**Hand-over note: push-along lift table for wet rooms**

The customer packs food and drugs. Staff lift trays by hand from a conveyor to benches, and backs are suffering. Other sites want the same table: plan on 400 a year.

**Load and heights**
- Rated load is 250 kg, evenly spread. It must stand under 375 kg at any height with no yielding.
- The conveyor ends at 350 mm, so the deck must come down to that or lower. Benches are at 850 mm, and it must reach them.
- The largest tray, 740 x 480 mm, must lie wholly on the deck. Deck level within 1 degree.

**Use**
- One person raises the full load in 50 seconds, with at most 350 N by foot or 200 N by hand. No electrics are allowed in these rooms.
- It stays up unattended, and the table must not roll away while loading.
- Lowering takes at most 100 N by hand, never exceeds 150 mm/s, and stops when the operator lets go.
- Push handle 850 to 1,100 mm high, pushed with up to 300 N. Leave 25 mm for fingers between handle and deck.
- Anything at foot height gets stepped on: allow 600 N.

**Room and mass**
- Doors are 750 mm clear. Parking bays are 1,250 mm long.
- At most 85 kg empty, because two people load it on a van.

**Surroundings**
- Hosed daily with warm water and mild alkaline cleaner; no brine.
- Their safety officer checks against EN 1570-1. Tell him plainly where we depart from it.

**Cost:** works cost no more than €1,400.

**Our shop:** the usual metal fabricator's range of cutting, punching, forming, rolling, welding, turning, milling, grinding and finishing. Regular suppliers cover castings, forgings, mouldings, heat treatment, plating, drives, hydraulics, castors and fasteners.

# The design

**From 350 to 850 mm on one pair of arms**

The neighbours ask for 500 mm of lift. The load is 2.45 kN. With the deck and its share of the arms, which I take as 27 kg, I lift 2.72 kN, and 3.94 kN stands on the scissor in the 375 kg case.

One stage with 750 mm between the end eyes, working from 8 to 60 degrees, rises 750 x (sin 60 - sin 8) = 545 mm. The deck then goes from 319 to 865 mm. With 700 mm arms it would stop at 821 mm, short of the bench. Two stages of 375 mm arms lift as far, but at the top they stand on only 188 mm between hinge and roller, and they double the arms and pivots. One stage wins.

Large wheels roll best over wet floors, but they lift everything above them. 125 mm wheels put the rails' underside at 166 mm. 160 mm wheels would add 35 mm and leave the lowered deck at 354 mm, too high for the conveyor.

The folded arms span 743 mm from hinge to roller. A deck of 830 x 550 mm covers them and takes the tray easily. Its hinges stand straight above the base hinges, so it rises vertically. The price is an overhang: raised, the rollers stand 375 mm from the hinges and 399 mm of deck sticks out behind them. The middle of the load is then only 16 mm ahead of the upper rollers, so the rating holds for a spread load only.

Load on the deck's front hinges tips the outer arms like a seesaw and pushes their lower rollers upward. Plain rails would not hold them, so the rollers run inside channels, with 2 mm of play.

**Pushing the arms with a foot**

An upright ram would need over 500 mm of stroke under a 350 mm deck, so the ram lies down. It pushes a cross beam near the base hinges. At the bottom, the deck rises 743 mm per radian of arm and the ram's lever is 101.4 mm, so the ram force is 7.3 times the weight: 19.9 kN.

A hand-cranked screw is the rival. The lift takes 2.72 kN x 0.545 m = 1.48 kJ. At 30% efficiency that is 4.9 kJ, or 99 W for 50 seconds, through a greased thread that gets hosed. I choose oil and a pedal.

A 40 mm bore gives 19.9 kN / 1,257 mm2 = 15.8 MPa. A 14 mm plunger moving 24 mm delivers 3.7 ml, and the ram's 113 mm stroke needs 142 ml: 39 strokes. The plunger takes 2.43 kN plus 0.19 kN from its return spring. Through a 32.7 mm crank lever and 321 mm out to the tread, that is 267 N straight down at the start of the stroke, before friction. With the same plunger, a 32 mm bore would need about 407 N and a 50 mm bore 60 strokes. Both miss.

The ram tilts about 2 degrees as it works. A fixed pump would need a hose, so pump, valves, tank and cylinder form one unit that hangs on a pivot pin. The tank is a tube round the cylinder. The relief valve opens at 18 MPa, 1.14 times the rated pressure. It sits before the outlet valve, so it cannot drop the load.

For lowering, a tapered pin pushes a ball off a 4 mm seat. Oil and spring resist with 199 + 40 N. The rocker halves that to 119 N in the cable, and the hand lever makes it 119 x 24 / 90 = 32 N. Cable friction might double it. A bought flow valve passes 1.2 l/min, so the deck sinks at 20 ml/s / 1,257 mm2 x 7.3 = 116 mm/s at its fastest. Springs close the valve when the hand opens.

**Where the steel has to be thick**

Beside the cross beam, the inner arms carry 1.72 kN·m between them. Each is 60 x 12 mm, with a section modulus of 7,200 mm3: 119 MPa, and 173 MPa under 375 kg. At 10 mm that would be 208 MPa, too near 304's 230 MPa or so. The outer arms see about 55 MPa at the crossing, and 80 MPa under 375 kg, so they are 8 mm. Their rollers stand 36 mm outside them and bend them sideways beside the stubs, most when the raised deck rests on its chock pins: under 375 kg, that makes (1.88 kN x sin 60 + 1.14 kN x cos 60) x 36 mm / 448 mm3 = 177 MPa, with hardly any twist. The beam is 54 mm bar with a 7 mm wall. Under 375 kg it bends to 14.4 kN x 141 mm / 10,800 mm3 = 188 MPa, and the twist from the ram lugs makes that about 200 MPa. A 5 mm wall would reach 236 MPa in bending alone.

The 16 mm ram pin bends to about 480 MPa in that case, so the headed pins are 420, hardened. The pedal bar, stepped on with 600 N, is tempered 420 too: where it leaves its tube it sees 600 N x 274 mm / 573 mm3 = 287 MPa, about 310 MPa with the twist, against 500 MPa or more. The handle is 28 x 2 mm tube: 150 N on each leg x 723 mm / 992 mm3 = 109 MPa.

The mass limit decides the deck: 2 mm sheet over folded tracks and three box ribs. Plain 4 mm sheet would add 7 kg in the top alone.

**Making 400 a year**

The cleaner is mild and there is no brine, so the cost aim settles on 304 for nearly everything in place of dearer 316L. It also rules out casting tools. Arms, lugs and plates are laser-cut, with pivot holes reamed after welding where they must line up. Rails, tracks and deck are laser-cut and folded, which asks for equal bend radii within a piece and for openings that either keep clear of a bend or run right through it. Tie, ribs and beam are sawn from stock sections. The valve block is 80 mm square bar with straight drillings that meet. The ports between its straps are milled before the straps go on. Weldments are TIG-welded in jigs, pickled and passivated; bushes and seals follow.

Wheels, braked castors, bushes, seals, balls, flow valve, strainer, cable and fasteners are bought.

The base is welded first. The outer frame goes into the rails askew and is twisted square, then the inner frame is pinned and the centre shaft pushed through. Each deck track has a 46 mm gate in its lower flange, whose middle lies 271 mm beyond the rollers' working end. The deck comes down 10 degrees nose up with its gates over the rollers, slides forward, swings down and is pinned. The hydraulic unit is built, bled and set on the bench, then hung on its pin. Wheels, handle, cable and pedal come last.

**Against the brief**

Heights are met at 319 and 865 mm against 350 and 850, and the tray fits. Level isn't shown yet: both roller plays together, 4 mm over 375 mm, make 0.6 of the 1 degree allowed. Bending under load is to be worked out and tested.

Effort is 267 N before friction. If friction in ram and scissor drives the oil right up to 18 MPa, it is 302 N; the 48 N left below the limit must cover crank and plunger seal, which is to be measured on the first table. Time is met at 39 of the 50 seconds if the foot makes a stroke a second. Lowering is met at 116 mm/s against 150, and at 65 N or so against 100 with the doubtful cable friction. Holding height depends on the ball seats, and stopping when the hand lets go depends on a free-running cable; both are to be tested, as are the two castor brakes. There are no electrics.

The handle's top is 969 mm high, between 850 and 1,100, and 48 mm clear of the deck against 25: met. Its 300 N push is met by sum, and so is the pedal's strength under the 600 N step. With the castors swung forward, though, that step makes 290 N·m about their wheels and tips the empty table back, since its 830 N would have to act 349 mm ahead of them, beyond the deck's middle. So the lugs that carry the pump run down under the rear plate as feet, between the circles that the castors sweep and 5 mm clear of the floor. About the feet the step makes 600 N x 385 mm = 231 N·m, and the weight need act only 278 mm ahead of them; I put it at about 340 mm. The front wheels still rise some 35 mm before the feet touch; this is to be tested. When the table is pulled backwards, the feet go ahead of the castors and catch on any sill above 5 mm, so it must cross sills forwards; whether the customer's rooms allow that is still to be asked. With both castors swung outward the table is at most about 680 mm wide. It is 1,120 mm long with the pedal up and 1,243 mm with it down. Both fit the 750 mm doors and 1,250 mm bays.

Mass is missed by a little: I estimate 85.3 kg with the chock pins, against 85. The model gives 84.6 kg with all steel at 7.85 g/cm3, but some 79 kg of it is 304 at 7.9, which adds 0.5 kg, and the oil adds 0.2 kg. Outer arms and a beam wall of 10 mm would add 2.3 kg more. A 1.5 mm wall on the handle must save 0.5 kg, at 150 N x 723 mm / 786 mm3 = 138 MPa, and the beam, shortened as below, 0.4 kg. The 0.6 kg that this leaves must do for the other changes still to come; the first table is to be weighed.

No yielding under 375 kg is missed locally. With the deck just above its rests, I estimate 260 MPa at the weld toes where the rear cross box and the rail stiffeners end, against 230. I expect hardly measurable set, but longer stiffeners and a thicker wall in the cross box, which clears the pump's straps by only 4 mm, must bring it under 230; their sizes are to be worked out, and cost mass. The deck should reach about 170 MPa at a gate's corner, but I trust that least, so the first deck gets a proof load.

EN 1570-1 is missed in at least one point: the arms pass 2 mm apart where it wants 25. Its other clauses must be gone through one by one before release, and any further departure listed for the safety officer. The customer must unload and chock the deck before reaching under it. Two 12 mm pins of hardened 420, 75 mm long, come with the table as that chock, and the safety officer should be told that they are loose. They go through the rails' webs behind the raised lower rollers. The 4 mm web alone would let them tilt, so each has a 20 mm boss welded outside. Even under 375 kg a pin holds only 3.94 kN / tan 60 / 2 = 1.14 kN, which 19 mm from the web bends it to 127 MPa. The inner arms must sit 23 mm further in on each side to give the 25 mm, with the rest pads moved in under them, and centre shaft, roller stubs, upper tie and front bar worked out anew.

Washing is served by stainless steel, wipers on rod and plunger, and the lack of hoses; it is to be tested, first on the 420 pedal bar and the anodised aluminium hand lever. Cost is not worked out; shop hours and suppliers' prices must be added up against the €1,400 before release. 304, laser-cut arms, folded channels and bought running gear serve it.

The model below doesn't yet have the stiffer rails and cross box, the inner arms moved in or the thinner handle tube, and its release waits for all three.

design.py (build123d, millimetres) builds the pieces and their assembly, and ends with product, the parts list, where each made piece names the folder of its shop programs. Its other words: bodies: what moves as one, the first standing still; joins: how the copies of a body hold; joints: a tree, each at 0 in the pose drawn; stops: copies that meet at the end of a range; loops: pins that close a linkage; couples: gears, screws, belts and cables; followers: pushed along until they touch; rolls: how it runs on the floor; springs: their two ends; cables: drawn only; order: each copy with the way it comes from, and how far; show: about six seconds of the product at work; along: threaded on before the wire is fixed; carries: the load of its use; yearly: how many are made in a year; spec: the ratings, loads, sizes and flows of such a product. Part 1 of 3:

FILE: design.py
"""Stainless scissor lift cart, 250 kg: foot pump, single-acting ram, lowering lever."""
from math import acos, asin, atan2, cos, degrees, dist, hypot, radians, sin, sqrt, tan

from build123d import *


# Base
BASE_X0, BASE_X1, BASE_Y, RAIL_Z = -6, 814, 235, 166
RAIL_H, RAIL_W, RAIL_T, RAIL_R = 50, 30, 4, 5
PLATE_T, FRONT_PLATE_T, EAR_Y, EAR_X, CASTER_PLATE_X = 6, 8, 280, 95, 150
STIFFENER_X1, STIFFENER_H, STIFFENER_T, STIFFENER_Y = 505, 32, 8, 220  # deep enough to close the ends of the cradle
CRADLE_W, CRADLE_H, CRADLE_WALL = 50, 25, 5
FRONT_BAR_X, FRONT_BAR_W, FRONT_BAR_T, AXLE_X, LEG_W = 766, 60, 12, 757, 54
HINGE_LUG_T, HINGE_LUG_R, LUG_PLAY = 8, 30, 1
PUMP_LUG_T, PUMP_LUG_R = 10, 22
BRACKET_L, BRACKET_W, BRACKET_T, BRACKET_NOSE = 76, 70, 5, 34
HANDLE_PAD = (70, 48, 8)  # under the bracket's web
CUT_PLAY = 0.3  # of a cut hole round its pin
HEEL_W, HEEL_GAP, HEEL_R = 22, 5, 8  # the pump lugs run down to feet, which catch the table when the pedal is stepped on
CHOCK_D, CHOCK_BOSS, CHOCK_PLAY = 12, (24, 20), 2  # loose pins, 75 long and not drawn, go through the rails' webs and block the raised lower rollers

# Wheels and casters
WHEEL_D, TYRE_W, CORE_D, HUB_W, GUARD_D, AXLE_D = 125, 48, 84, 58, 58, 12
CASTER_X, CASTER_Y, CASTER_TRAIL, CASTER_HOLES = 41, 213, 45, (72, 92)  # the hole pattern of a 125 mm plate caster
CASTER_PLATE, RACE_H, CROWN_D, CROWN_H, FORK_T = (100, 115, 5), 8, 80, 14, 4
BRAKE_TILT, BRAKE_T, BRAKE_PIN_R = 13, 3, 17

# Scissor
HINGE_X, HALF_ARM, ARM_ANGLE, LOW_ANGLE = 774, 375, 60, 8
ARM_W, ARM_END_R, ARM_TAPER = 60, 17, 48
INNER_T, INNER_Y, OUTER_T, OUTER_Y, DECK_BUSH_L = 12, 166, 8, 178, 10  # the deck bush stands out 1 mm on each side of its arm
PIN_D, BUSH_D, BUSH_OVER, RUN, PIN_PLAY = 16, 18, 0.05, 0.05, 0.8  # the bushes are oversize; the pins' end play spans the welded lugs' scatter
BUSHES = {10: 12, PIN_D: BUSH_D, 20: 23, 25: 28}  # ISO 3547 wrapped bushes by shaft: their seats
BOSS_D, BOSS_L, BOSS_OUT = 32, 20, 1.5
TIE, TIE_AT, TIE_TURN = (40, 20, 2), (-208, -9), -35
REST_W, REST_T, REST_AT = 16, 15, -9  # the pads on the tie's ends, on which the lowered inner arms lie
UPPER_TIE, UPPER_TIE_AT = (28, 2), (330, 5)  # keeps the inner arms' tops from splaying
BEAM_D, BEAM_WALL, BEAM_FROM_HINGE, BEAM_VENT = 54, 7, 72, 20
RAM_EYE, RAM_LUG_T, RAM_LUG_R, RAM_LUG_GAP = (45, -48), 12, 18, 26  # from the beam's centre
ROLLER_D, ROLLER_W, ROLLER_Y, COLLAR_D, END_PLAY = 40, 20, 214, 24, 0.2
CLIPS = {16: (12, 23, 1.3), 10: (8, 16, 1), 6: (5, 11, 0.7)}  # DIN 6799 by shaft: groove, outside, thickness

# Deck
DECK_L, DECK_W, DECK_H, DECK_T, DECK_R, CORNER_GAP = 830, 550, 50, 2, 2, 0.3
TRACK_H, TRACK_T, TRACK_R, END_BAR_T = 48, 3, 4, 3
GATE_X, GATE_L = 670, 46  # a gap in each track's lower flange lets its roller in, far beyond the roller's travel
RIB, RIB_Y = (25, 25, 1.2), 100
DECK_LUG_T, DECK_LUG_BACK = 6, 70

# Hydraulic unit: u runs along the ram from the block's front face, v across, w up
PIVOT_X, PIVOT_Z, PIVOT_U, PIVOT_W = 56, 81, -322, 22
BLOCK_L, BLOCK_W, STRAP_W, STRAP_T, STRAP_EYE_R, STRAP_LAP = 56, 80, 34, 10, 18, 46
TANK_D, TANK_WALL, TANK_L, FILL_U, FILL_D = 76, 3, 230, 130, 8
TANK_SEAT, TANK_SEAT_L = 72, 32  # bored at each end for the O-rings
CAP_FLANGE, CAP_HEX, CAP_HEX_L = 8, 46, 16
ROD_D, ROD_NOSE, ROD_END, LOCK_SCREW = 25, 16, (23, 14), (6, 8)  # the eye's end is stepped down to pass the seals
BORE, CYLINDER_D, PISTON_TRAVEL, FINE = 40, 50, 116, 1.5
SPIGOT_D, SPIGOT_L, SOCKET_L, RELIEF_L, CAP_SPIGOT_L = 71.7, 30, 18, 4, 30
CYLINDER_SEAL, NEST_L, ROD_BUSH_L = 47, 1, 20  # the copper washer lies in a nest that centres it
TANK_GROOVE, ROD_GROOVE, PISTON_GROOVE, BARREL_GROOVE = (68, 3.4), (30, 4), (30, 7.5), (20, 5.5)  # diameter, width
ROD_WIPER, BARREL_WIPER, WIPER_LIP = (33, 4), (20, 4), 1.5  # their grooves, and the lip that keeps them in
PISTON_L, PISTON_PAD, PISTON_NOSE, STOP_D, STUD_D, STUD_L, VENT_D = 34, (18, 2), 37, 34, 16, 20, 4
PISTON_AF, PISTON_FLATS_L = 36, 10  # spanner flats, behind the seal
PUMP_V, PUMP_W, PLUNGER_D, PLUNGER_L = -12, -10, 14, 80
PLUNGER_HEAD, PLUNGER_EYE, PLUNGER_FLATS = (20, 25), 15, 11
BARREL_AF, BARREL_L, BARREL_BORE_L, BARREL_THREAD, BARREL_NOSE, PORT_D = 24, 70, 60, 16, 12, 5
SPRING_CAP = (38, 4, 28, 5)  # flange and spigot, diameter and length
INLET_U, OUTLET_U, PLUG_D, PLUG_L = -33, -15, 10, 8
GALLERY_R, TANK_PORT_D, FLOOR_PORT_D, DELIVERY_W, DRAIN_U, STRAINER = 29.6, 6, 4, 6, -29, (8, 40)
CHECK, RELIEF, BALL_BORE, BALL_LIFT = (6, 4.8), (5, 3.5), 7, 1.5  # ball and seat, which is wide enough for a reamer to reach
INLET_DEPTH, OUTLET_DEPTH, RELIEF_DEPTH, SPINDLE, GUIDE = 57, 43, 42.5, (8, 4.8), (8.5, 3, 4.8, 4)
RELEASE_V, RELEASE_W, RELEASE_AF, RELEASE_HEX_L = 16, 6, 19, 8
RELEASE_PORT, RELEASE_NOSE_D, BODY_SEAL_D, BODY_GROOVE = 44, 13, 18, (15, 2.7)  # the release valve's body
RELEASE_D, RELEASE_GROOVE, RELEASE_HEAD, RELEASE_GAP = 8, (5.5, 2), (14, 4), 0.5
METER_D, METER_PLAY, METER_LAND, METER_NECK = 4, 0.03, 0.6, (3, 6)  # the release seat, and the pin's tip that meters the oil in it
METER_TAPERS = ((1.6, 1), (1.1, 15))  # length and angle: the first eases a load down, the second frees the empty deck
FLOW_VALVE_L = 20
ROCKER_T, ROCKER_R, ROCKER_ARMS, ROCKER_PIN = 6, 8, (20, 40), 6
ANCHOR_T, ANCHOR_R, ANCHOR_V, ANCHOR_U, ANCHOR_TAB = 4, 4, 33, -144, (20, 30)

# Pedal
CRANK_R, CRANK_BACK, PEDAL_SWING, LINK_L, LINK_W, LINK_T, LINK_PIN = 35, 21, 40, 145, 20, 6, 10
HUB_D, CHEEK_T, CHEEK_TAIL, STOP_PIN_R, STOP_PIN_D = 32, 6, 65, 42, 18
SLEEVE_D, CRANK_BUSH_L = 20, 20  # the crank turns on a sleeve that stays in the straps when the pivot pin is drawn
CRANK_TUBE, CRANK_TUBE_SPAN, PEDAL_BOLT_S, PEDAL_ANGLE, PEDAL_HOLE = (25, 25, 3), (22, 180), 155, 39, 8.2
PEDAL_D, PEDAL_R, PEDAL_START, PEDAL_KINK, PEDAL_LEGS = 18, 27, 30, 20, (275, 100, 55, 125)
GRIP_D, GRIP_L = 28, 98

# Handle and lowering lever
HANDLE_X, HANDLE_Y, HANDLE_Z, HANDLE_D, HANDLE_WALL, HANDLE_R = -62, 213, 955, 28, 2, 70
FOOT_D, FOOT_H, FOOT_SPIGOT, FOOT_BOLT = 40, 16, (23.6, 30), 12
LEVER_Y, LEVER_Z, LEVER_T, LEVER_PIN, LEVER_ARM, LEVER_SWING = -172, 875, 10, 6, 24, 22
HOLDER_T, HOLDER_GAP, STOP_BAR, STOP_BAR_DROP = 3, 11, (-18, 44, 8), 22
CABLE_OFF, CABLE_GUIDE_Z, SHEATH_D, GROMMET = 23, (420, 680), 5, (8, 3, 11, 2)  # hole, panel, flange and its thickness
NIPPLE_D, WIRE_HOLE, WIRE_HOLE_L, ADJUSTER_OUT = 6, 3.5, 12, 5
CLAMP_X, CLAMP_Z, CLAMP_TILT, CLAMP_BOLT = 85, 95, 30, (6, 10)  # a P-clip on the near pump lug keeps the cable off floor and caster
CLAMP_D, CLAMP_W, CLAMP_T, CLAMP_REACH = 9, 15, 1.6, 15


def polar(r, angle):
    return r * cos(radians(angle)), r * sin(radians(angle))


def cone(d):
    """Length of a 118 degree drill point."""
    return d / 2 / tan(radians(59))


def seated(ball, seat):
    """Height of a ball's centre over the rim that it sits in."""
    return sqrt(ball**2 - seat**2) / 2


def side(x, y, z, angle=0):
    """A frame that faces the near side: its x along the cart, its y up."""
    return Pos(x, y, z) * Rot(90, 0, 0) * Rot(0, 0, angle)


def point(frame, x=0, y=0, z=0):
    return tuple((frame * Pos(x, y, z)).position)


# Scissor geometry
RAIL_TOP, PLATE_Z, REAR_X = RAIL_Z + RAIL_H, RAIL_Z - PLATE_T, BASE_X0 - PLATE_T
AXLE_Z, FRONT_WHEEL_Y = WHEEL_D / 2, BASE_Y - PLATE_T - HUB_W / 2
HINGE_Z = RAIL_Z + RAIL_T + ROLLER_D / 2
RUN_X, RISE = polar(HALF_ARM, ARM_ANGLE)
CENTRE_X, CENTRE_Z, ROLLER_X, TOP_Z = HINGE_X - RUN_X, HINGE_Z + RISE, HINGE_X - 2 * RUN_X, HINGE_Z + 2 * RISE
DECK_DROP = TRACK_T + ROLLER_D / 2
DECK_UNDER = TOP_Z + DECK_DROP
TRACK_L, TRACK_Z = DECK_L - 2 * (DECK_T + DECK_R + END_BAR_T), DECK_UNDER - TRACK_H / 2
EYE_Y = ARM_W / 2 - ARM_END_R  # the eyes lie off the bar's centre line, so that the scissor folds low
EYE_X, SKEW = sqrt(HALF_ARM**2 - EYE_Y**2), degrees(asin(EYE_Y / HALF_ARM))
OUTER = side(CENTRE_X, 0, CENTRE_Z, ARM_ANGLE - SKEW)
INNER = side(CENTRE_X, 0, CENTRE_Z, 180 - ARM_ANGLE + SKEW)
BEAM = INNER * Pos(BEAM_FROM_HINGE - EYE_X, 0)
RAM_X, _, RAM_Z = point(BEAM, *RAM_EYE)
TIE_ON_ARM, FOLD = Pos(*TIE_AT) * Rot(0, 0, TIE_TURN), 2 * (LOW_ANGLE - SKEW)  # the angle between the lowered arms
REST_SLOPE = -TIE_TURN - FOLD
REST_H = (-ARM_W / 2 - point(Rot(0, 0, FOLD) * TIE_ON_ARM, REST_AT, TIE[1] / 2)[1]) / cos(radians(REST_SLOPE))
INNER_IN, INNER_OUT, OUTER_IN, OUTER_OUT = INNER_Y - INNER_T / 2, INNER_Y + INNER_T / 2, OUTER_Y - OUTER_T / 2, OUTER_Y + OUTER_T / 2
ROLLER_IN = ROLLER_Y - ROLLER_W / 2 - END_PLAY
CHOCK_X = ROLLER_X - (ROLLER_D + CHOCK_D) / 2 - CHOCK_PLAY
PUMP_LUG_Y = BLOCK_W / 2 + STRAP_T + LUG_PLAY
GRIPS = {"Pivot pin": (PIN_D, 2 * (PUMP_LUG_Y + PUMP_LUG_T)), "Base pin": (PIN_D, INNER_T + 2 * (LUG_PLAY + HINGE_LUG_T)), "Deck pin": (PIN_D, DECK_BUSH_L + 2 * (LUG_PLAY + DECK_LUG_T)),
         "Ram pin": (PIN_D, RAM_LUG_GAP + 2 * RAM_LUG_T), "Crank pin": (LINK_PIN, CRANK_TUBE[0] + 2 * CHEEK_T),
         "Plunger pin": (LINK_PIN, CRANK_TUBE[0] - 1), "Lever pin": (LEVER_PIN, HOLDER_GAP + 2 * HOLDER_T)}

# Ram geometry
RAM_SPAN = dist((PIVOT_X, PIVOT_Z), (RAM_X, RAM_Z))
RAM_TILT = degrees(atan2(RAM_Z - PIVOT_Z, RAM_X - PIVOT_X) + asin(PIVOT_W / RAM_SPAN))
PUMP = Pos(PIVOT_X, 0, PIVOT_Z) * Rot(0, -RAM_TILT, 0) * Pos(-PIVOT_U, 0, -PIVOT_W)
EYE_U = sqrt(RAM_SPAN**2 - PIVOT_W**2) + PIVOT_U
LOW_EYE = point(side(HINGE_X, 0, HINGE_Z, ARM_ANGLE - LOW_ANGLE), RAM_X - HINGE_X, RAM_Z - HINGE_Z)
STROKE = EYE_U - PIVOT_U - sqrt(dist((PIVOT_X, 0, PIVOT_Z), LOW_EYE)**2 - PIVOT_W**2)  # the rest pads meet 3 mm before the piston bottoms
FLOOR_U, CAP_U = SPIGOT_L - SOCKET_L, TANK_L - CAP_SPIGOT_L
SEAL_T, TOP_W = 2, BLOCK_W / 2
CYLINDER_L = CAP_U + SOCKET_L - (FLOOR_U + SEAL_T)  # the cap seats on the cylinder and drives it on to its copper washer
ROD_U = FLOOR_U + PISTON_TRAVEL + PISTON_L  # the rod's shoulder, on the piston
STOP_L, ROD_EYE = CAP_U + SOCKET_L - ROD_U, EYE_U - ROD_U

# Pedal geometry
PEDAL = Pos(PIVOT_X, PUMP_V, PIVOT_Z) * Rot(0, 0, 180) * Rot(0, -PEDAL_ANGLE, 0)
CRANK_EYE = polar(CRANK_R, -90 - CRANK_BACK)
CRANK_U, CRANK_W = PIVOT_U + CRANK_EYE[0], PIVOT_W + CRANK_EYE[1]
LINK_TILT = degrees(asin((PUMP_W - CRANK_W) / LINK_L))
PLUNGER_EYE_U = CRANK_U + polar(LINK_L, LINK_TILT)[0]
PLUNGER_U = PLUNGER_EYE_U + PLUNGER_EYE  # the head's shoulder
KINK_S, KINK_N = polar(PEDAL_LEGS[1], PEDAL_KINK)
TREAD_S = PEDAL_START + PEDAL_LEGS[0] + KINK_S + PEDAL_LEGS[2]
PEDAL_SHIFT = (CRANK_TUBE[0] - PEDAL_D) / 2 - CRANK_TUBE[2]  # the bolt draws the bar to the tube's wall

# Valves
WASHER_T, PLUG_SEAL_T, RELIEF_SCREW_V, CHECK_COIL, CHECK_FITTED, RELEASE_FITTED = 1.5, 1, 31, (6.2, 0.5), 11.5, 20
PLUG_BORE, PLUG_END = PLUG_D - 1, TOP_W + PLUG_SEAL_T - PLUG_L
ON_BALL = seated(CHECK[0], CHECK_COIL[0] - 2 * CHECK_COIL[1])  # from a ball's centre to its spring
INLET_BALL_W, OUTLET_BALL_W = (TOP_W - depth - cone(BALL_BORE - CHECK[1]) + seated(*CHECK) for depth in (INLET_DEPTH, OUTLET_DEPTH))
PUMP_VALVES = {"Valve spindle": (INLET_U, INLET_BALL_W), "Outlet spindle": (OUTLET_U, OUTLET_BALL_W)}
RELIEF_BALL_V = TOP_W - RELIEF_DEPTH - cone(PLUG_BORE - RELIEF[1]) + seated(*RELIEF)
DIMPLE_D = 3
GUIDE_V = RELIEF_BALL_V + RELIEF[0] / 2 / sin(radians(59)) - cone(DIMPLE_D)
SUCTION_W, RETURN_W = (-sqrt(GALLERY_R**2 - v**2) for v in (PUMP_V, RELEASE_V))
BODY_L, BODY_U = RELEASE_HEX_L + RELEASE_PORT, -BLOCK_L - PLUG_SEAL_T - RELEASE_HEX_L  # its nose seats on a copper washer, so its hexagon stands clear of the block
FLOW_VALVE_U = RELEASE_PORT - BLOCK_L
RELEASE_BALL_U = FLOW_VALVE_U - CHECK_FITTED - ON_BALL
# Springs: outside, wire, active coils, free length, fitted length
SPRINGS = {"Pump spring": (37, 4, 11, 148, -BLOCK_L - PLUNGER_U - SPRING_CAP[1]),
           "Check spring": (*CHECK_COIL, 9, 13, CHECK_FITTED),
           "Relief spring": (8.5, 1.7, 7, 25.6, RELIEF_SCREW_V - PLUG_L - GUIDE_V - GUIDE[1]),  # opens at 18 MPa
           "Release spring": (13, 1.4, 6, 31, RELEASE_FITTED)}
RELEASE_U = BODY_U - RELEASE_FITTED - RELEASE_HEAD[1]
RELEASE_L = RELEASE_BALL_U - CHECK[0] / 2 - RELEASE_GAP - RELEASE_U
RELEASE_STEM, RELEASE_GROOVE_Z = 48, 41
ROCKER_U, ROCKER_W = RELEASE_U - ROCKER_R, RELEASE_W - ROCKER_ARMS[0]
CABLE_W = ROCKER_W - ROCKER_ARMS[1]
ROCKER_COLLAR = ANCHOR_V - ANCHOR_T - RELEASE_V - ROCKER_T / 2 - END_PLAY
ROCKER_SWING = LEVER_SWING * LEVER_ARM / ROCKER_ARMS[1]
RELEASE_TRAVEL = round(ROCKER_ARMS[0] * sin(radians(ROCKER_SWING)), 1)
ROCKER_WIRE, LEVER_WIRE = (*polar(1, 180 + ROCKER_SWING / 2), 0), (*polar(1, -90 - LEVER_SWING / 2), 0)  # each wire hole points along the wire at half swing
LEVER = Pos(HANDLE_X, LEVER_Y, LEVER_Z) * Plane.YZ.location
CLAMP = side(CLAMP_X, -PUMP_LUG_Y - PUMP_LUG_T, CLAMP_Z, -CLAMP_TILT)
CLAMP_HOLE = point(CLAMP, 0, CLAMP_REACH)[::2]
# Holes of the valve block: mouth, direction, diameter, depth, and what follows
BACK, AHEAD, UP, DOWN, ACROSS = (-1, 0, 0), (1, 0, 0), (0, 0, 1), (0, 0, -1), (0, -1, 0)
BARREL_PORT, BODY_PORT, PLUG_TAP = (-BLOCK_L, PUMP_V, PUMP_W), (-BLOCK_L, RELEASE_V, RELEASE_W), {"tap": PLUG_D, "pitch": 1, "tap_depth": 9}
PORTS = [  # they lie between the straps, and are milled before these are welded on
    (BARREL_PORT, AHEAD, BARREL_THREAD - FINE, 15, {"flat": True, "tap": BARREL_THREAD, "pitch": FINE, "tap_depth": 12.5}),  # barrel
    (BARREL_PORT, AHEAD, PORT_D, BLOCK_L + OUTLET_U + 2.5, {}),  # pump gallery
    (BODY_PORT, AHEAD, BODY_SEAL_D - 0.5, 8, {"flat": True, "ream": BODY_SEAL_D, "lead_in": BODY_SEAL_D + 1.2}),  # release body's O-ring
    (BODY_PORT, AHEAD, BARREL_THREAD - FINE, RELEASE_PORT, {"flat": True, "tap": BARREL_THREAD, "pitch": FINE, "tap_depth": 20.5}),  # release body
    (BODY_PORT, AHEAD, PLUG_BORE, RELEASE_PORT + FLOW_VALVE_L, {"flat": True, **PLUG_TAP, "tap_depth": RELEASE_PORT + 10})]  # flow valve

DRILLINGS = [  # they open to free faces, and are drilled after welding; the seats are reamed
    *[hole for u, depth, feed in ((INLET_U, INLET_DEPTH, SUCTION_W), (OUTLET_U, OUTLET_DEPTH, PUMP_W)) for hole in (  # inlet and outlet valves: plug, ball, seat
        ((u, PUMP_V, TOP_W), DOWN, PLUG_BORE, depth - 4, PLUG_TAP), ((u, PUMP_V, TOP_W), DOWN, BALL_BORE, depth, {}),
        ((u, PUMP_V, TOP_W - depth), DOWN, CHECK[1] - 0.3, TOP_W - depth - feed, {"ream": CHECK[1]}))],
    ((INLET_U, TOP_W, PUMP_W), ACROSS, PLUG_BORE, RELIEF_DEPTH, {**PLUG_TAP, "tap_depth": 19}),  # relief valve
    ((INLET_U, TOP_W - RELIEF_DEPTH, PUMP_W), ACROSS, RELIEF[1] - 0.2, TOP_W - RELIEF_DEPTH - PUMP_V - 2, {"ream": RELIEF[1]}),  # relief seat
    ((DRAIN_U, RELEASE_V, -TOP_W), UP, PLUG_BORE, TOP_W + RELEASE_W - 4, {**PLUG_TAP, "tap_depth": 8.5}),  # drain, which joins release and relief to the return
    ((SPIGOT_L, RELEASE_V, RETURN_W), BACK, TANK_PORT_D, SPIGOT_L - DRAIN_U, {}),  # return to the tank
    ((SPIGOT_L, PUMP_V, SUCTION_W), BACK, TANK_PORT_D, SPIGOT_L - INLET_U + 2.5, {}),  # suction
    ((FLOOR_U, PUMP_V, DELIVERY_W), BACK, FLOOR_PORT_D, FLOOR_U - OUTLET_U, {}),  # delivery to the cylinder
    ((FLOOR_U, RELEASE_V, RELEASE_W), BACK, FLOOR_PORT_D, FLOOR_U - FLOW_VALVE_U - FLOW_VALVE_L + 1, {})]  # from the cylinder to the flow valve

LOW = (Align.CENTER, Align.CENTER, Align.MIN)


def belt(*spots):
    """The face inside a belt that runs anticlockwise round (x, y, r): r is 0 at a corner, negative in a hollow."""
    runs, edges = [], []
    for (x0, y0, r0), (x1, y1, r1) in zip(spots, spots[1:] + spots[:1]):
        normal = atan2(y1 - y0, x1 - x0) - acos((r0 - r1) / hypot(x1 - x0, y1 - y0))
        runs.append([Vector(x + r * cos(normal), y + r * sin(normal)) for x, y, r in ((x0, y0, r0), (x1, y1, r1))])
    for (a, b), (c, _) in zip(runs, runs[1:] + runs[:1]):
        edges += [Edge.make_line(a, b)] + ([Edge.make_tangent_arc(b, b - a, c)] if (c - b).length > 1e-6 else [])
    return Face(Wire(edges))


def plate(t, spots, holes=()):
    """A flat piece on z = 0, with holes (x, y, d)."""
    with BuildPart() as part:
        with BuildSketch():
            add(belt(*spots))
            for x, y, d in holes:
                with Locations((x, y)):
                    Circle(d / 2, mode=Mode.SUBTRACT)
        extrude(amount=t)
    return part.part


def corners(*points):
    return [(x, y, 0) for x, y in points]

def turned(outside, inside=None):
    """A round piece about z, from (diameter, z) points that rise along its outside and along its bore."""
    inside = inside or [(0, outside[0][1]), (0, outside[-1][1])]
    with BuildPart() as part:
        with BuildSketch(Plane.XZ):
            Polygon(*[(d / 2, z) for d, z in outside + inside[::-1]], align=None)
        revolve(axis=Axis.Z)
    return part.part


def ring(d, bore, length):
    return turned([(d, 0), (d, length)], [(bore, 0), (bore, length)])


def groove(d, z, root, width):
    return [(d, z), (root, z), (root, z + width), (d, z + width)]


def tip(d, z, c=1):
    return [(d, z - c), (d - 2 * c, z)]


def start(d, z, c=1):
    return [(d - 2 * c, z), (d, z + c)]


def box_tube(w, h, wall, length):
    with BuildPart() as part:
        with BuildSketch():
            RectangleRounded(w, h, 1.5 * wall)
            RectangleRounded(w - 2 * wall, h - 2 * wall, 0.5 * wall, mode=Mode.SUBTRACT)
        extrude(amount=length)
    return part.part


def channel(length, w, leg, t, r):
    """A folded U along x: its web on z = 0, its legs up."""
    with BuildPart() as part:
        with BuildSketch(Plane.YZ):
            add(belt((w / 2, leg, 0), (-w / 2, leg, 0), (r + t - w / 2, r + t, r + t), (w / 2 - r - t, r + t, r + t)))
            add(belt((w / 2 - t, leg, 0), (t - w / 2, leg, 0), (r + t - w / 2, r + t, r), (w / 2 - r - t, r + t, r)), mode=Mode.SUBTRACT)
        extrude(amount=length / 2, both=True)
    return part.part


# Base
def make_rail():
    with BuildPart() as part:
        add(channel(BASE_X1 - BASE_X0, RAIL_H, RAIL_W, RAIL_T, RAIL_R))
        with Locations((CHOCK_X - (BASE_X0 + BASE_X1) / 2, 0)):
            Hole((CHOCK_D + CUT_PLAY) / 2)
    return part.part


def make_chock_boss():
    return ring(CHOCK_BOSS[0], CHOCK_D + CUT_PLAY, CHOCK_BOSS[1])


def make_stiffener():
    return plate(STIFFENER_T, corners((EAR_X, 0), (EAR_X, -STIFFENER_H), (STIFFENER_X1 - STIFFENER_H, -STIFFENER_H), (STIFFENER_X1, 0)))


def make_rear_plate():
    return plate(PLATE_T, corners((-EAR_Y, PLATE_Z), (EAR_Y, PLATE_Z)) + [(s * (EAR_Y - 3), RAIL_TOP - 3, 3) for s in (1, -1)])


def make_front_plate():
    return plate(FRONT_PLATE_T, [(s * (BASE_Y - 5), z, 5) for s, z in ((-1, RAIL_Z + 5), (1, RAIL_Z + 5), (1, RAIL_TOP - 5), (-1, RAIL_TOP - 5))])


CASTER_BOLTS = [(CASTER_X + i * CASTER_HOLES[0] / 2, s * CASTER_Y + j * CASTER_HOLES[1] / 2) for s in (-1, 1) for i in (-1, 1) for j in (-1, 1)]


def make_caster_plate():
    half = [(BASE_X0, -EAR_Y, 0), (EAR_X - 3, 3 - EAR_Y, 3), (EAR_X, -STIFFENER_Y, 0), (CASTER_PLATE_X, -STIFFENER_Y, 0)]
    return plate(PLATE_T, half + [(x, -y, r) for x, y, r in half[::-1]], [(x, y, 9) for x, y in CASTER_BOLTS])


def make_cradle():
    return box_tube(CRADLE_W, CRADLE_H, CRADLE_WALL, 2 * STIFFENER_Y)


def make_pump_lug():
    under = PLATE_Z - CRADLE_H
    spots = [(PIVOT_X, PIVOT_Z, PUMP_LUG_R)] + corners((EAR_X + CRADLE_W - 8, under - 12), (EAR_X + CRADLE_W - 8, under), (EAR_X, under), (EAR_X, PLATE_Z), (0, PLATE_Z), (0, PLATE_Z - 15), (REAR_X, HEEL_GAP), (REAR_X + HEEL_W, HEEL_GAP)) + [(REAR_X + HEEL_W + HEEL_R, PIVOT_Z, -HEEL_R)]
    return plate(PUMP_LUG_T, spots, [(PIVOT_X, PIVOT_Z, BUSH_D), (*CLAMP_HOLE, CLAMP_BOLT[0])])


def make_front_bar():
    with BuildPart() as part:
        Box(FRONT_BAR_W, FRONT_BAR_T, 2 * BASE_Y, align=LOW)
    return part.part


def make_hinge_lug():
    foot, front = RAIL_Z - HINGE_Z, BASE_X1 - HINGE_X
    spots = corners((-HINGE_LUG_R + 4, foot), (front, foot), (front, RAIL_TOP - HINGE_Z)) + [(0, HINGE_LUG_R - 10, 10), (-HINGE_LUG_R + 4, 0, 0)]
    return plate(HINGE_LUG_T, spots, [(0, 0, PIN_D + CUT_PLAY)])


def make_fork_leg():
    top, x = RAIL_Z - FRONT_BAR_T - AXLE_Z, LEG_W / 2
    return plate(PLATE_T, [(x, top, 0), (-x, top, 0), (6 - x, -26, 6), (x - 14, -18, 14)], [(AXLE_X - FRONT_BAR_X, 0, AXLE_D + 0.5)])


BRACKET_HOLE = (HANDLE_X - REAR_X + BRACKET_L / 2, 0, FOOT_BOLT + 1.5)


def make_handle_bracket():
    with BuildPart() as part:
        add(channel(BRACKET_L, BRACKET_W, RAIL_H, BRACKET_T, RAIL_R))
        with BuildSketch(Plane.XZ):
            Polygon((BRACKET_L / 2, RAIL_H), (-BRACKET_L / 2, RAIL_H), (-BRACKET_L / 2, BRACKET_NOSE), align=None)
        extrude(amount=BRACKET_W, both=True, mode=Mode.SUBTRACT)
        with Locations(BRACKET_HOLE[:2]):
            Hole(BRACKET_HOLE[2] / 2)
    return part.part


def make_handle_pad():
    length, w, t = HANDLE_PAD
    front, y = BRACKET_L / 2, w / 2
    return plate(t, corners((front - length, -y), (front, -y), (front, y), (front - length, y)), [BRACKET_HOLE])


# Scissor
def arm(t, hand, holes):
    spots = [(-EYE_X, -hand * EYE_Y, ARM_END_R), (EYE_X - ARM_TAPER, -hand * ARM_W / 2, 0), (EYE_X, hand * EYE_Y, ARM_END_R), (ARM_TAPER - EYE_X, hand * ARM_W / 2, 0)]
    return plate(t, spots[::hand], [(i * EYE_X, i * hand * EYE_Y, d) for i, d in zip((-1, 0, 1), holes)])


def make_outer_arm():
    return arm(OUTER_T, 1, (PIN_D, PIN_D, BUSH_D))


def make_inner_arm():
    return arm(INNER_T, -1, (BUSH_D, BOSS_D + CUT_PLAY, PIN_D))


def make_tie():
    return box_tube(*TIE, 2 * OUTER_IN)


def make_rest_pad():
    x, rise = REST_W / 2, REST_W / 2 * tan(radians(REST_SLOPE))
    return plate(REST_T, corners((-x, 0), (x, 0), (x, REST_H + rise), (-x, REST_H - rise)))


def cross_tube(d, wall):
    """A tube between the inner arms."""
    with BuildPart() as part:
        add(ring(d, d - 2 * wall, 2 * INNER_IN))
        with Locations((-d / 2, 0, BEAM_VENT)):  # weld vent
            Cylinder(VENT_D / 2, d, rotation=(0, 90, 0), mode=Mode.SUBTRACT)
    return part.part


def make_drive_beam():
    return cross_tube(BEAM_D, BEAM_WALL)


def make_upper_tie():
    return cross_tube(*UPPER_TIE)


def make_ram_lug():
    way = degrees(atan2(RAM_EYE[1], RAM_EYE[0]))
    with BuildPart() as part:
        add(plate(RAM_LUG_T, corners((0, 0), polar(BEAM_D / 2 + 5, way - 70)) + [(*RAM_EYE, RAM_LUG_R)] + corners(polar(BEAM_D / 2 + 5, way + 70)), [(*RAM_EYE, BUSH_D)]))
        Hole(BEAM_D / 2)
    return part.part


BOSS = start(BOSS_D, 0, 0.5) + tip(BOSS_D, BOSS_L, 0.5)


def make_boss():
    return turned(BOSS, [(BUSH_D, 0), (BUSH_D, BOSS_L)])


def clip_end(d, z):
    """The end of a pin of size d, with its clip's groove at z."""
    root, _, t = CLIPS[d]
    return groove(d - RUN, z, root, t + 0.05) + tip(d - RUN, z + t + 2.5, 0.5)


def stub(d, t, collar_d, collar_l, width):
    """A stub pin: its spigot stands 2 beyond the plate that it is welded into; z = 0 is the plate's face."""
    return start(d - 0.1, -t - 2, 0.5) + [(d - 0.1, 0), (collar_d, 0), (collar_d, collar_l), (d - RUN, collar_l)] + clip_end(d, collar_l + width + 2 * END_PLAY)


STUBS = {"Lower stub": stub(PIN_D, OUTER_T, COLLAR_D, ROLLER_IN - OUTER_OUT, ROLLER_W),
         "Upper stub": stub(PIN_D, INNER_T, COLLAR_D, ROLLER_IN - INNER_OUT, ROLLER_W),
         "Rocker stud": stub(ROCKER_PIN, ANCHOR_T, 12, ROCKER_COLLAR, ROCKER_T)}
PINS = {name: start(d + 4, -3, 0.5) + [(d + 4, 0), (d - RUN, 0)] + clip_end(d, grip + PIN_PLAY) for name, (d, grip) in GRIPS.items()}
ROLLER = start(ROLLER_D, 0) + tip(ROLLER_D, ROLLER_W)


def both_ends(end):
    return [(d, -z) for d, z in end[::-1]] + end


CENTRE_SHAFT = both_ends(clip_end(PIN_D, OUTER_OUT + PIN_PLAY))


def make_stub(name):
    return turned(STUBS[name])


def make_pin(name):
    return turned(PINS[name])


def make_roller():
    return turned(ROLLER, [(BUSH_D, 0), (BUSH_D, ROLLER_W)])


def make_centre_shaft():
    return turned(CENTRE_SHAFT)


# Deck, built upside down on its top face
def make_deck():
    edge = DECK_T + DECK_R
    with BuildPart() as part:
        for length, width, turn in ((DECK_L, DECK_W, 0), (DECK_W, DECK_L, 90)):
            add(channel(length - 2 * edge, width, DECK_H, DECK_T, DECK_R), rotation=(0, 0, turn))
            with Locations(Rot(0, 0, turn) * Pos(0, 0, edge)), GridLocations(0, width - DECK_T, 1, 2):  # the skirts meet corner to corner, to be welded
                Box(length - 2 * (DECK_T + CORNER_GAP), DECK_T, DECK_H - edge, align=LOW)
    return part.part


def gate(hand):
    """The gap in a track's flange, cut to just past the bend."""
    with BuildSketch() as sketch:
        with Locations((GATE_X - DECK_L / 2, hand * (TRACK_H - TRACK_R - 1.5 * TRACK_T))):
            RectangleRounded(GATE_L, TRACK_H, TRACK_T / 2)
    return sketch.sketch


def make_track(hand=1):
    with BuildPart() as part:
        add(channel(TRACK_L, TRACK_H, RAIL_W, TRACK_T, TRACK_R))
        extrude(gate(hand), RAIL_W, mode=Mode.SUBTRACT)
    return part.part


def make_far_track():
    return make_track(-1)


def make_rib():
    return box_tube(*RIB, TRACK_L)


def make_end_bar():
    y = BASE_Y + 5
    return plate(END_BAR_T, corners((-y, -TRACK_H), (y, -TRACK_H), (y, 0), (-y, 0)))


def make_deck_lug():
    front = (DECK_L + TRACK_L) / 2 - HINGE_X
    spots = [(0, 0, 20)] + corners((front, -20), (front, DECK_DROP - 3), (front - 3, DECK_DROP), (-DECK_LUG_BACK, DECK_DROP), (-DECK_LUG_BACK, DECK_DROP - 10))
    return plate(DECK_LUG_T, spots, [(0, 0, PIN_D + CUT_PLAY)])


# Hydraulic unit
def socket(floor, mouth):
    """The M50 x 1.5 socket that takes the cylinder, from its floor to its mouth."""
    way = 1 if mouth > floor else -1
    return [(CYLINDER_D + 0.6, floor), (CYLINDER_D + 0.6, floor + way * RELIEF_L), (CYLINDER_D, floor + way * RELIEF_L), (CYLINDER_D, mouth)]


SPIGOT = [(SPIGOT_D, 0)] + groove(SPIGOT_D, 19, *TANK_GROOVE) + [(SPIGOT_D, SPIGOT_L - 2), (SPIGOT_D - 2, SPIGOT_L)]
NEST = [(CYLINDER_SEAL + 0.6, u) for u in (FLOOR_U, FLOOR_U + NEST_L)]


def make_valve_block():
    with BuildPart() as part:
        Box(BLOCK_L, BLOCK_W, BLOCK_W, align=(Align.MAX, Align.CENTER, Align.CENTER))
        add(turned(SPIGOT, [(0, 0), (0, FLOOR_U)] + NEST + socket(FLOOR_U + NEST_L, SPIGOT_L)), rotation=(0, 90, 0))
        for mouth, way, d, depth, then in PORTS + DRILLINGS:
            d = then.get("ream", d)
            with Locations(Plane(mouth, z_dir=way)):
                add(turned([(d, 0), (d, depth), (0, depth if "flat" in then else depth + cone(d))], [(0, 0)]), mode=Mode.SUBTRACT)
                if "tap" in then:
                    Cylinder(then["tap"] / 2, then["tap_depth"], align=LOW, mode=Mode.SUBTRACT)
                if "lead_in" in then:
                    Cone(then["lead_in"] / 2, 0, then["lead_in"] / 2 / tan(radians(30)), align=LOW, mode=Mode.SUBTRACT)
    return part.part


def make_strap():
    y, neck, end = STRAP_W / 2, 45, STRAP_LAP - BLOCK_L - PIVOT_U
    with BuildPart() as part:
        add(plate(STRAP_T, [(0, 0, STRAP_EYE_R)] + corners((neck, -y), (end, -y), (end, y), (neck, y)), [(0, 0, SLEEVE_D + CUT_PLAY)]))
        with Locations(Plane((0, 0, STRAP_T / 2), z_dir=BACK)):  # a set screw locks the sleeve
            Cylinder(LOCK_SCREW[0] / 2, STRAP_EYE_R + 1, align=LOW, mode=Mode.SUBTRACT)
    return part.part


CYLINDER = start(CYLINDER_D, 0) + tip(CYLINDER_D, CYLINDER_L)
CYLINDER_BORE = [(BORE + 1.5, 0), (BORE, 2), (BORE, CYLINDER_L - 2), (BORE + 1.5, CYLINDER_L)]
CYLINDER_THREAD, CYLINDER_VENT = 20, CYLINDER_L - 30


def make_cylinder():
    with BuildPart() as part:
        add(turned(CYLINDER, CYLINDER_BORE))
        with Locations((-CYLINDER_D / 2, 0, CYLINDER_VENT)):  # the room above the piston breathes into the tank
            Cylinder(VENT_D / 2, CYLINDER_D / 2, rotation=(0, 90, 0), mode=Mode.SUBTRACT)
    return part.part


TANK_END, TANK_ID = TANK_L - 0.6, TANK_D - 2 * TANK_WALL  # it floats on its two O-rings
TANK_MOUTH = [(TANK_SEAT + 1.5, 0), (TANK_SEAT, 2.5), (TANK_SEAT, TANK_SEAT_L), (TANK_ID, TANK_SEAT_L + 2)]
TANK_BORE = TANK_MOUTH + [(d, TANK_END - z) for d, z in TANK_MOUTH[::-1]]

def make_tank():
    with BuildPart() as part:
        add(turned([(TANK_D, 0), (TANK_D, TANK_END)], TANK_BORE))
        with Locations((-TANK_D / 2, 0, FILL_U)):
            Cylinder(FILL_D / 2, TANK_D / 2, rotation=(0, 90, 0), mode=Mode.SUBTRACT)
    return part.part


CAP_FACE = CAP_SPIGOT_L + CAP_FLANGE
CAP_L, CAP_GROOVE_Z, ROD_BUSH_END = CAP_FACE + CAP_HEX_L, 18, SOCKET_L + ROD_BUSH_L
ROD_GROOVE_Z, ROD_WIPER_Z, CAP_CLEAR = ROD_BUSH_END + 2, CAP_L - WIPER_LIP - ROD_WIPER[1], ROD_D + 0.3  # the rod touches only the bush
CAP = [(SPIGOT_D - 2, 0), (SPIGOT_D, 2)] + groove(SPIGOT_D, CAP_GROOVE_Z, *TANK_GROOVE) + [(SPIGOT_D, CAP_SPIGOT_L), (TANK_D, CAP_SPIGOT_L)] + tip(TANK_D, CAP_FACE) + [(54, CAP_FACE), (54, CAP_L - 2), (CAP_HEX, CAP_L)]
BUSH_SEAT = [(BUSHES[ROD_D] + 1, SOCKET_L), (BUSHES[ROD_D], SOCKET_L + 1), (BUSHES[ROD_D], ROD_BUSH_END), (CAP_CLEAR, ROD_BUSH_END)]
CAP_MOUTH = [(CAP_CLEAR, ROD_WIPER_Z), (ROD_WIPER[0], ROD_WIPER_Z), (ROD_WIPER[0], CAP_L - WIPER_LIP), (ROD_WIPER[0] - 2.5, CAP_L - WIPER_LIP), (ROD_WIPER[0] - 2.5, CAP_L)]
CAP_BORE = socket(SOCKET_L, 0)[::-1] + BUSH_SEAT + groove(CAP_CLEAR, ROD_GROOVE_Z, *ROD_GROOVE) + CAP_MOUTH


def make_cap():
    with BuildPart() as part:
        add(turned(CAP, CAP_BORE))
        with BuildSketch(Plane.XY.offset(CAP_FACE)):
            Circle(TANK_D / 2)
            RegularPolygon(CAP_HEX / 2, 6, major_radius=False, mode=Mode.SUBTRACT)
        extrude(amount=CAP_HEX_L, mode=Mode.SUBTRACT)
    return part.part


ROD_GROUND = ROD_D - 0.1  # before its hard chrome
ROD_STEP, ROD_TIP = ROD_EYE - ROD_END[1], ROD_EYE + ROD_NOSE
ROD = (start(STUD_D, -STUD_L, 1.5) + [(STUD_D, -4), (STUD_D - 3, -4), (STUD_D - 3, 0), (STOP_D, 0), (STOP_D, STOP_L), (ROD_GROUND, STOP_L), (ROD_GROUND, ROD_STEP - 4), (ROD_END[0], ROD_STEP)]
       + tip(ROD_END[0], ROD_TIP))


def make_rod():
    with BuildPart() as part:
        add(turned(ROD))
        with Locations((0, 0, ROD_EYE)):
            Cylinder(PIN_D / 2, STOP_D, rotation=(90, 0, 0), mode=Mode.SUBTRACT)
            Cylinder(LOCK_SCREW[0] / 2, ROD_NOSE, align=LOW, mode=Mode.SUBTRACT)  # a set screw locks the pin, which turns in the lugs' bushes
    return part.part


PISTON_D, PISTON_GROOVE_Z, PISTON_TAP, PISTON_DRILL = BORE - 0.15, 6, STUD_L + 3, STUD_L + 7
PISTON_HEEL = PISTON_GROOVE_Z + PISTON_GROOVE[1]  # the cup is stretched over the nose, and bears on this shoulder
PISTON = ([(PISTON_PAD[0], 0), PISTON_PAD] + start(PISTON_NOSE, PISTON_PAD[1]) + groove(PISTON_NOSE, PISTON_GROOVE_Z, *PISTON_GROOVE)[:3]
          + [(PISTON_D, PISTON_HEEL)] + tip(PISTON_D, PISTON_L))

def make_piston():
    tap, drill = PISTON_L - PISTON_TAP, PISTON_L - PISTON_DRILL
    with BuildPart() as part:
        add(turned(PISTON, [(0, 0), (0, drill - cone(STUD_D - 2)), (STUD_D - 2, drill), (STUD_D - 2, tap), (STUD_D, tap), (STUD_D, PISTON_L)]))
        with Locations((0, 0, PISTON_L - PISTON_FLATS_L)), GridLocations(0, PISTON_AF + BORE, 1, 2):
            Box(BORE, BORE, PISTON_FLATS_L, align=LOW, mode=Mode.SUBTRACT)
    return part.part


BARREL_END = BARREL_L + BARREL_NOSE
BARREL = [(BARREL_AF - 1, 0), (BARREL_AF + 4, 1.5), (BARREL_AF + 4, BARREL_L), (BARREL_THREAD - 2.4, BARREL_L), (BARREL_THREAD - 2.4, BARREL_L + 3), (BARREL_THREAD, BARREL_L + 3)] + tip(BARREL_THREAD, BARREL_END)
BARREL_WIPER_END, BARREL_GROOVE_Z = WIPER_LIP + BARREL_WIPER[1], 10
BARREL_MOUTH = [(BARREL_WIPER[0] - 2.5, 0), (BARREL_WIPER[0] - 2.5, WIPER_LIP), (BARREL_WIPER[0], WIPER_LIP), (BARREL_WIPER[0], BARREL_WIPER_END), (PLUNGER_D, BARREL_WIPER_END)]
BARREL_BORE = BARREL_MOUTH + groove(PLUNGER_D, BARREL_GROOVE_Z, *BARREL_GROOVE) + [
    (PLUNGER_D, BARREL_BORE_L), (PLUNGER_D - 0.2, BARREL_BORE_L), (PLUNGER_D - 0.2, BARREL_BORE_L + 1), (PORT_D, BARREL_BORE_L + 1 + cone(PLUNGER_D - 0.2 - PORT_D)), (PORT_D, BARREL_END)]


def make_barrel():
    with BuildPart() as part:
        add(turned(BARREL, BARREL_BORE))
        with BuildSketch():
            RegularPolygon(BARREL_AF / 2, 6, major_radius=False)
        extrude(amount=BARREL_END, mode=Mode.INTERSECT)
    return part.part


PLUNGER_NECK = 3
PLUNGER = start(PLUNGER_HEAD[0], -PLUNGER_HEAD[1]) + [(PLUNGER_HEAD[0], 0), (PLUNGER_D - RUN, 0), (PLUNGER_D - RUN, PLUNGER_L - 3), (PLUNGER_D - 2, PLUNGER_L)]


def make_plunger():
    with BuildPart() as part:
        add(turned(PLUNGER))
        with Locations((0, 0, -PLUNGER_NECK)), GridLocations(0, PLUNGER_FLATS + PLUNGER_HEAD[0], 1, 2):
            Box(PLUNGER_HEAD[0], PLUNGER_HEAD[0], PLUNGER_HEAD[1], align=(Align.CENTER, Align.CENTER, Align.MAX), mode=Mode.SUBTRACT)
        with Locations((0, 0, -PLUNGER_EYE)):
            Cylinder(LINK_PIN / 2, PLUNGER_HEAD[0], rotation=(90, 0, 0), mode=Mode.SUBTRACT)
    return part.part


SPRING_SEAT = [(SPRING_CAP[0], 0), SPRING_CAP[:2], (SPRING_CAP[2], SPRING_CAP[1])] + tip(SPRING_CAP[2], SPRING_CAP[1] + SPRING_CAP[3])
SPRING_SEAT_BORE = PLUNGER_D + 0.2
BALL_GUIDE = [(GUIDE[0], 0), GUIDE[:2], (GUIDE[2], GUIDE[1])] + tip(GUIDE[2], GUIDE[1] + GUIDE[3], 0.5)
PILOT_L = ON_BALL + CHECK_FITTED - CHECK[0] / 2 - BALL_LIFT  # a spindle's pilot centres the spring and stops the ball
SPINDLES = {name: start(SPINDLE[0], ball + ON_BALL + CHECK_FITTED - PLUG_END, 0.5) + [(SPINDLE[0], 0), (SPINDLE[1], 0)] + tip(SPINDLE[1], PILOT_L, 0.5) for name, (_, ball) in PUMP_VALVES.items()}
METER = [(METER_D - METER_PLAY, RELEASE_L - METER_LAND), (METER_D - METER_PLAY, RELEASE_L)]
for length, angle in METER_TAPERS:
    METER.insert(0, (METER[0][0] - 2 * length * tan(radians(angle)), METER[0][1] - length))
RELEASE_SHANK = (start(RELEASE_HEAD[0], 0, 0.5) + [RELEASE_HEAD, (RELEASE_D - RUN, RELEASE_HEAD[1])] + groove(RELEASE_D - RUN, RELEASE_GROOVE_Z, *RELEASE_GROOVE)
                 + [(RELEASE_D - RUN, RELEASE_STEM)] + groove(METER_D + 0.1, METER[0][1] - METER_NECK[1], *METER_NECK)[:3])
BODY_GROOVE_Z, BODY_THREAD, BODY_CROSS = RELEASE_HEX_L + 2.5, (19, 27), (3, 31)  # the cross hole's size and place
BODY_BORE_L, BODY_SEAT = 33, RELEASE_BALL_U - seated(CHECK[0], METER_D) - BODY_U
RELEASE_BODY = ([(RELEASE_AF - 1, 0), (RELEASE_AF + 3, 1.2), (RELEASE_AF + 3, RELEASE_HEX_L), (BODY_SEAL_D - 0.1, RELEASE_HEX_L)] + groove(BODY_SEAL_D - 0.1, BODY_GROOVE_Z, *BODY_GROOVE)
                + [(BODY_SEAL_D - 0.1, BODY_THREAD[0] - 3), (BARREL_THREAD - 2.4, BODY_THREAD[0] - 3), (BARREL_THREAD - 2.4, BODY_THREAD[0]), (BARREL_THREAD, BODY_THREAD[0])]
                + tip(BARREL_THREAD, BODY_THREAD[1], (BARREL_THREAD - RELEASE_NOSE_D) / 2) + [(RELEASE_NOSE_D, BODY_L)])
BODY_BORE = [(RELEASE_D + 1, 0), (RELEASE_D, 0.9), (RELEASE_D, BODY_BORE_L - 1), (RELEASE_D - 0.2, BODY_BORE_L - 1), (RELEASE_D - 0.2, BODY_BORE_L),
             (METER_D, BODY_BORE_L + cone(RELEASE_D - 0.2 - METER_D)), (METER_D, BODY_SEAT), (BALL_BORE, BODY_SEAT), (BALL_BORE, BODY_L)]


def make_spring_cap():
    return turned(SPRING_SEAT, [(SPRING_SEAT_BORE, 0), (SPRING_SEAT_BORE, SPRING_SEAT[-1][1])])


def make_ball_guide():
    return turned(BALL_GUIDE, [(DIMPLE_D, 0), (0, cone(DIMPLE_D)), (0, BALL_GUIDE[-1][1])])


def make_spindle(name):
    return turned(SPINDLES[name])


def make_release_pin():
    return turned(RELEASE_SHANK + METER)


def make_release_body():
    with BuildPart() as part:
        add(turned(RELEASE_BODY, BODY_BORE))
        with BuildSketch():
            RegularPolygon(RELEASE_AF / 2, 6, major_radius=False)
        extrude(amount=BODY_L, mode=Mode.INTERSECT)
        with Locations((0, 0, BODY_CROSS[1])):
            Cylinder(BODY_CROSS[0] / 2, RELEASE_AF, rotation=(0, 90, 0), mode=Mode.SUBTRACT)
    return part.part


def make_spring(name):
    d, wire, _, _, fitted = SPRINGS[name]
    return ring(d, d - 2 * wire, fitted)


def make_rocker():
    short, long = ROCKER_ARMS
    with BuildPart() as part:
        add(plate(ROCKER_T, [(0, short, ROCKER_R), (0, -long, ROCKER_R)], [(0, 0, ROCKER_PIN), (0, -long, NIPPLE_D + 0.2)]))
        with Locations(Plane((0, -long, ROCKER_T / 2), z_dir=ROCKER_WIRE)):
            Cylinder(WIRE_HOLE / 2, WIRE_HOLE_L, align=LOW, mode=Mode.SUBTRACT)
    return part.part


ANCHOR_BEND = ANCHOR_U + ANCHOR_T + ANCHOR_R
ANCHOR = [(ANCHOR_BEND, CABLE_W - ANCHOR_TAB[0] / 2), (ANCHOR_BEND + 15, CABLE_W - ANCHOR_TAB[0] / 2), (-BLOCK_L, 2 - TOP_W), (-BLOCK_L, ROCKER_W + 2), (ROCKER_U + 10, ROCKER_W + 10), (ROCKER_U - 10, ROCKER_W + 10),
          (ANCHOR_BEND + 15, CABLE_W + ANCHOR_TAB[0] / 2), (ANCHOR_BEND, CABLE_W + ANCHOR_TAB[0] / 2)]


def make_cable_anchor():
    with BuildPart() as part:
        add(plate(ANCHOR_T, corners(*ANCHOR), [(ROCKER_U, ROCKER_W, ROCKER_PIN + 0.1)]))
        with BuildSketch(Plane.XZ.offset(-CABLE_W)):
            up, root, top = ANCHOR_T + ANCHOR_R, ANCHOR_BEND + 1, ANCHOR_TAB[1]
            add(belt((root, 0, 0), (root, ANCHOR_T, 0), (ANCHOR_BEND, up, -ANCHOR_R), (ANCHOR_U + ANCHOR_T, top, 0), (ANCHOR_U, top, 0), (ANCHOR_BEND, up, up)))
        extrude(amount=ANCHOR_TAB[0] / 2, both=True)
        with Locations((ANCHOR_U, CABLE_W, ANCHOR_V - RELEASE_V)):
            Cylinder(6.6 / 2, 2 * ANCHOR_T, rotation=(0, 90, 0), mode=Mode.SUBTRACT)
    return part.part


# Pedal
HUB_L, SLEEVE_END, SLEEVE_BORE = BLOCK_W - 1, TOP_W + STRAP_T, PIN_D + 0.1
CRANK_HUB = start(HUB_D, 0, 0.5) + tip(HUB_D, HUB_L, 0.5)


def make_crank_hub():
    return turned(CRANK_HUB, [(BUSHES[SLEEVE_D], 0), (BUSHES[SLEEVE_D], HUB_L)])


def make_pivot_sleeve():
    return turned(both_ends(tip(SLEEVE_D - RUN, SLEEVE_END)), both_ends([(SLEEVE_BORE, SLEEVE_END)]))
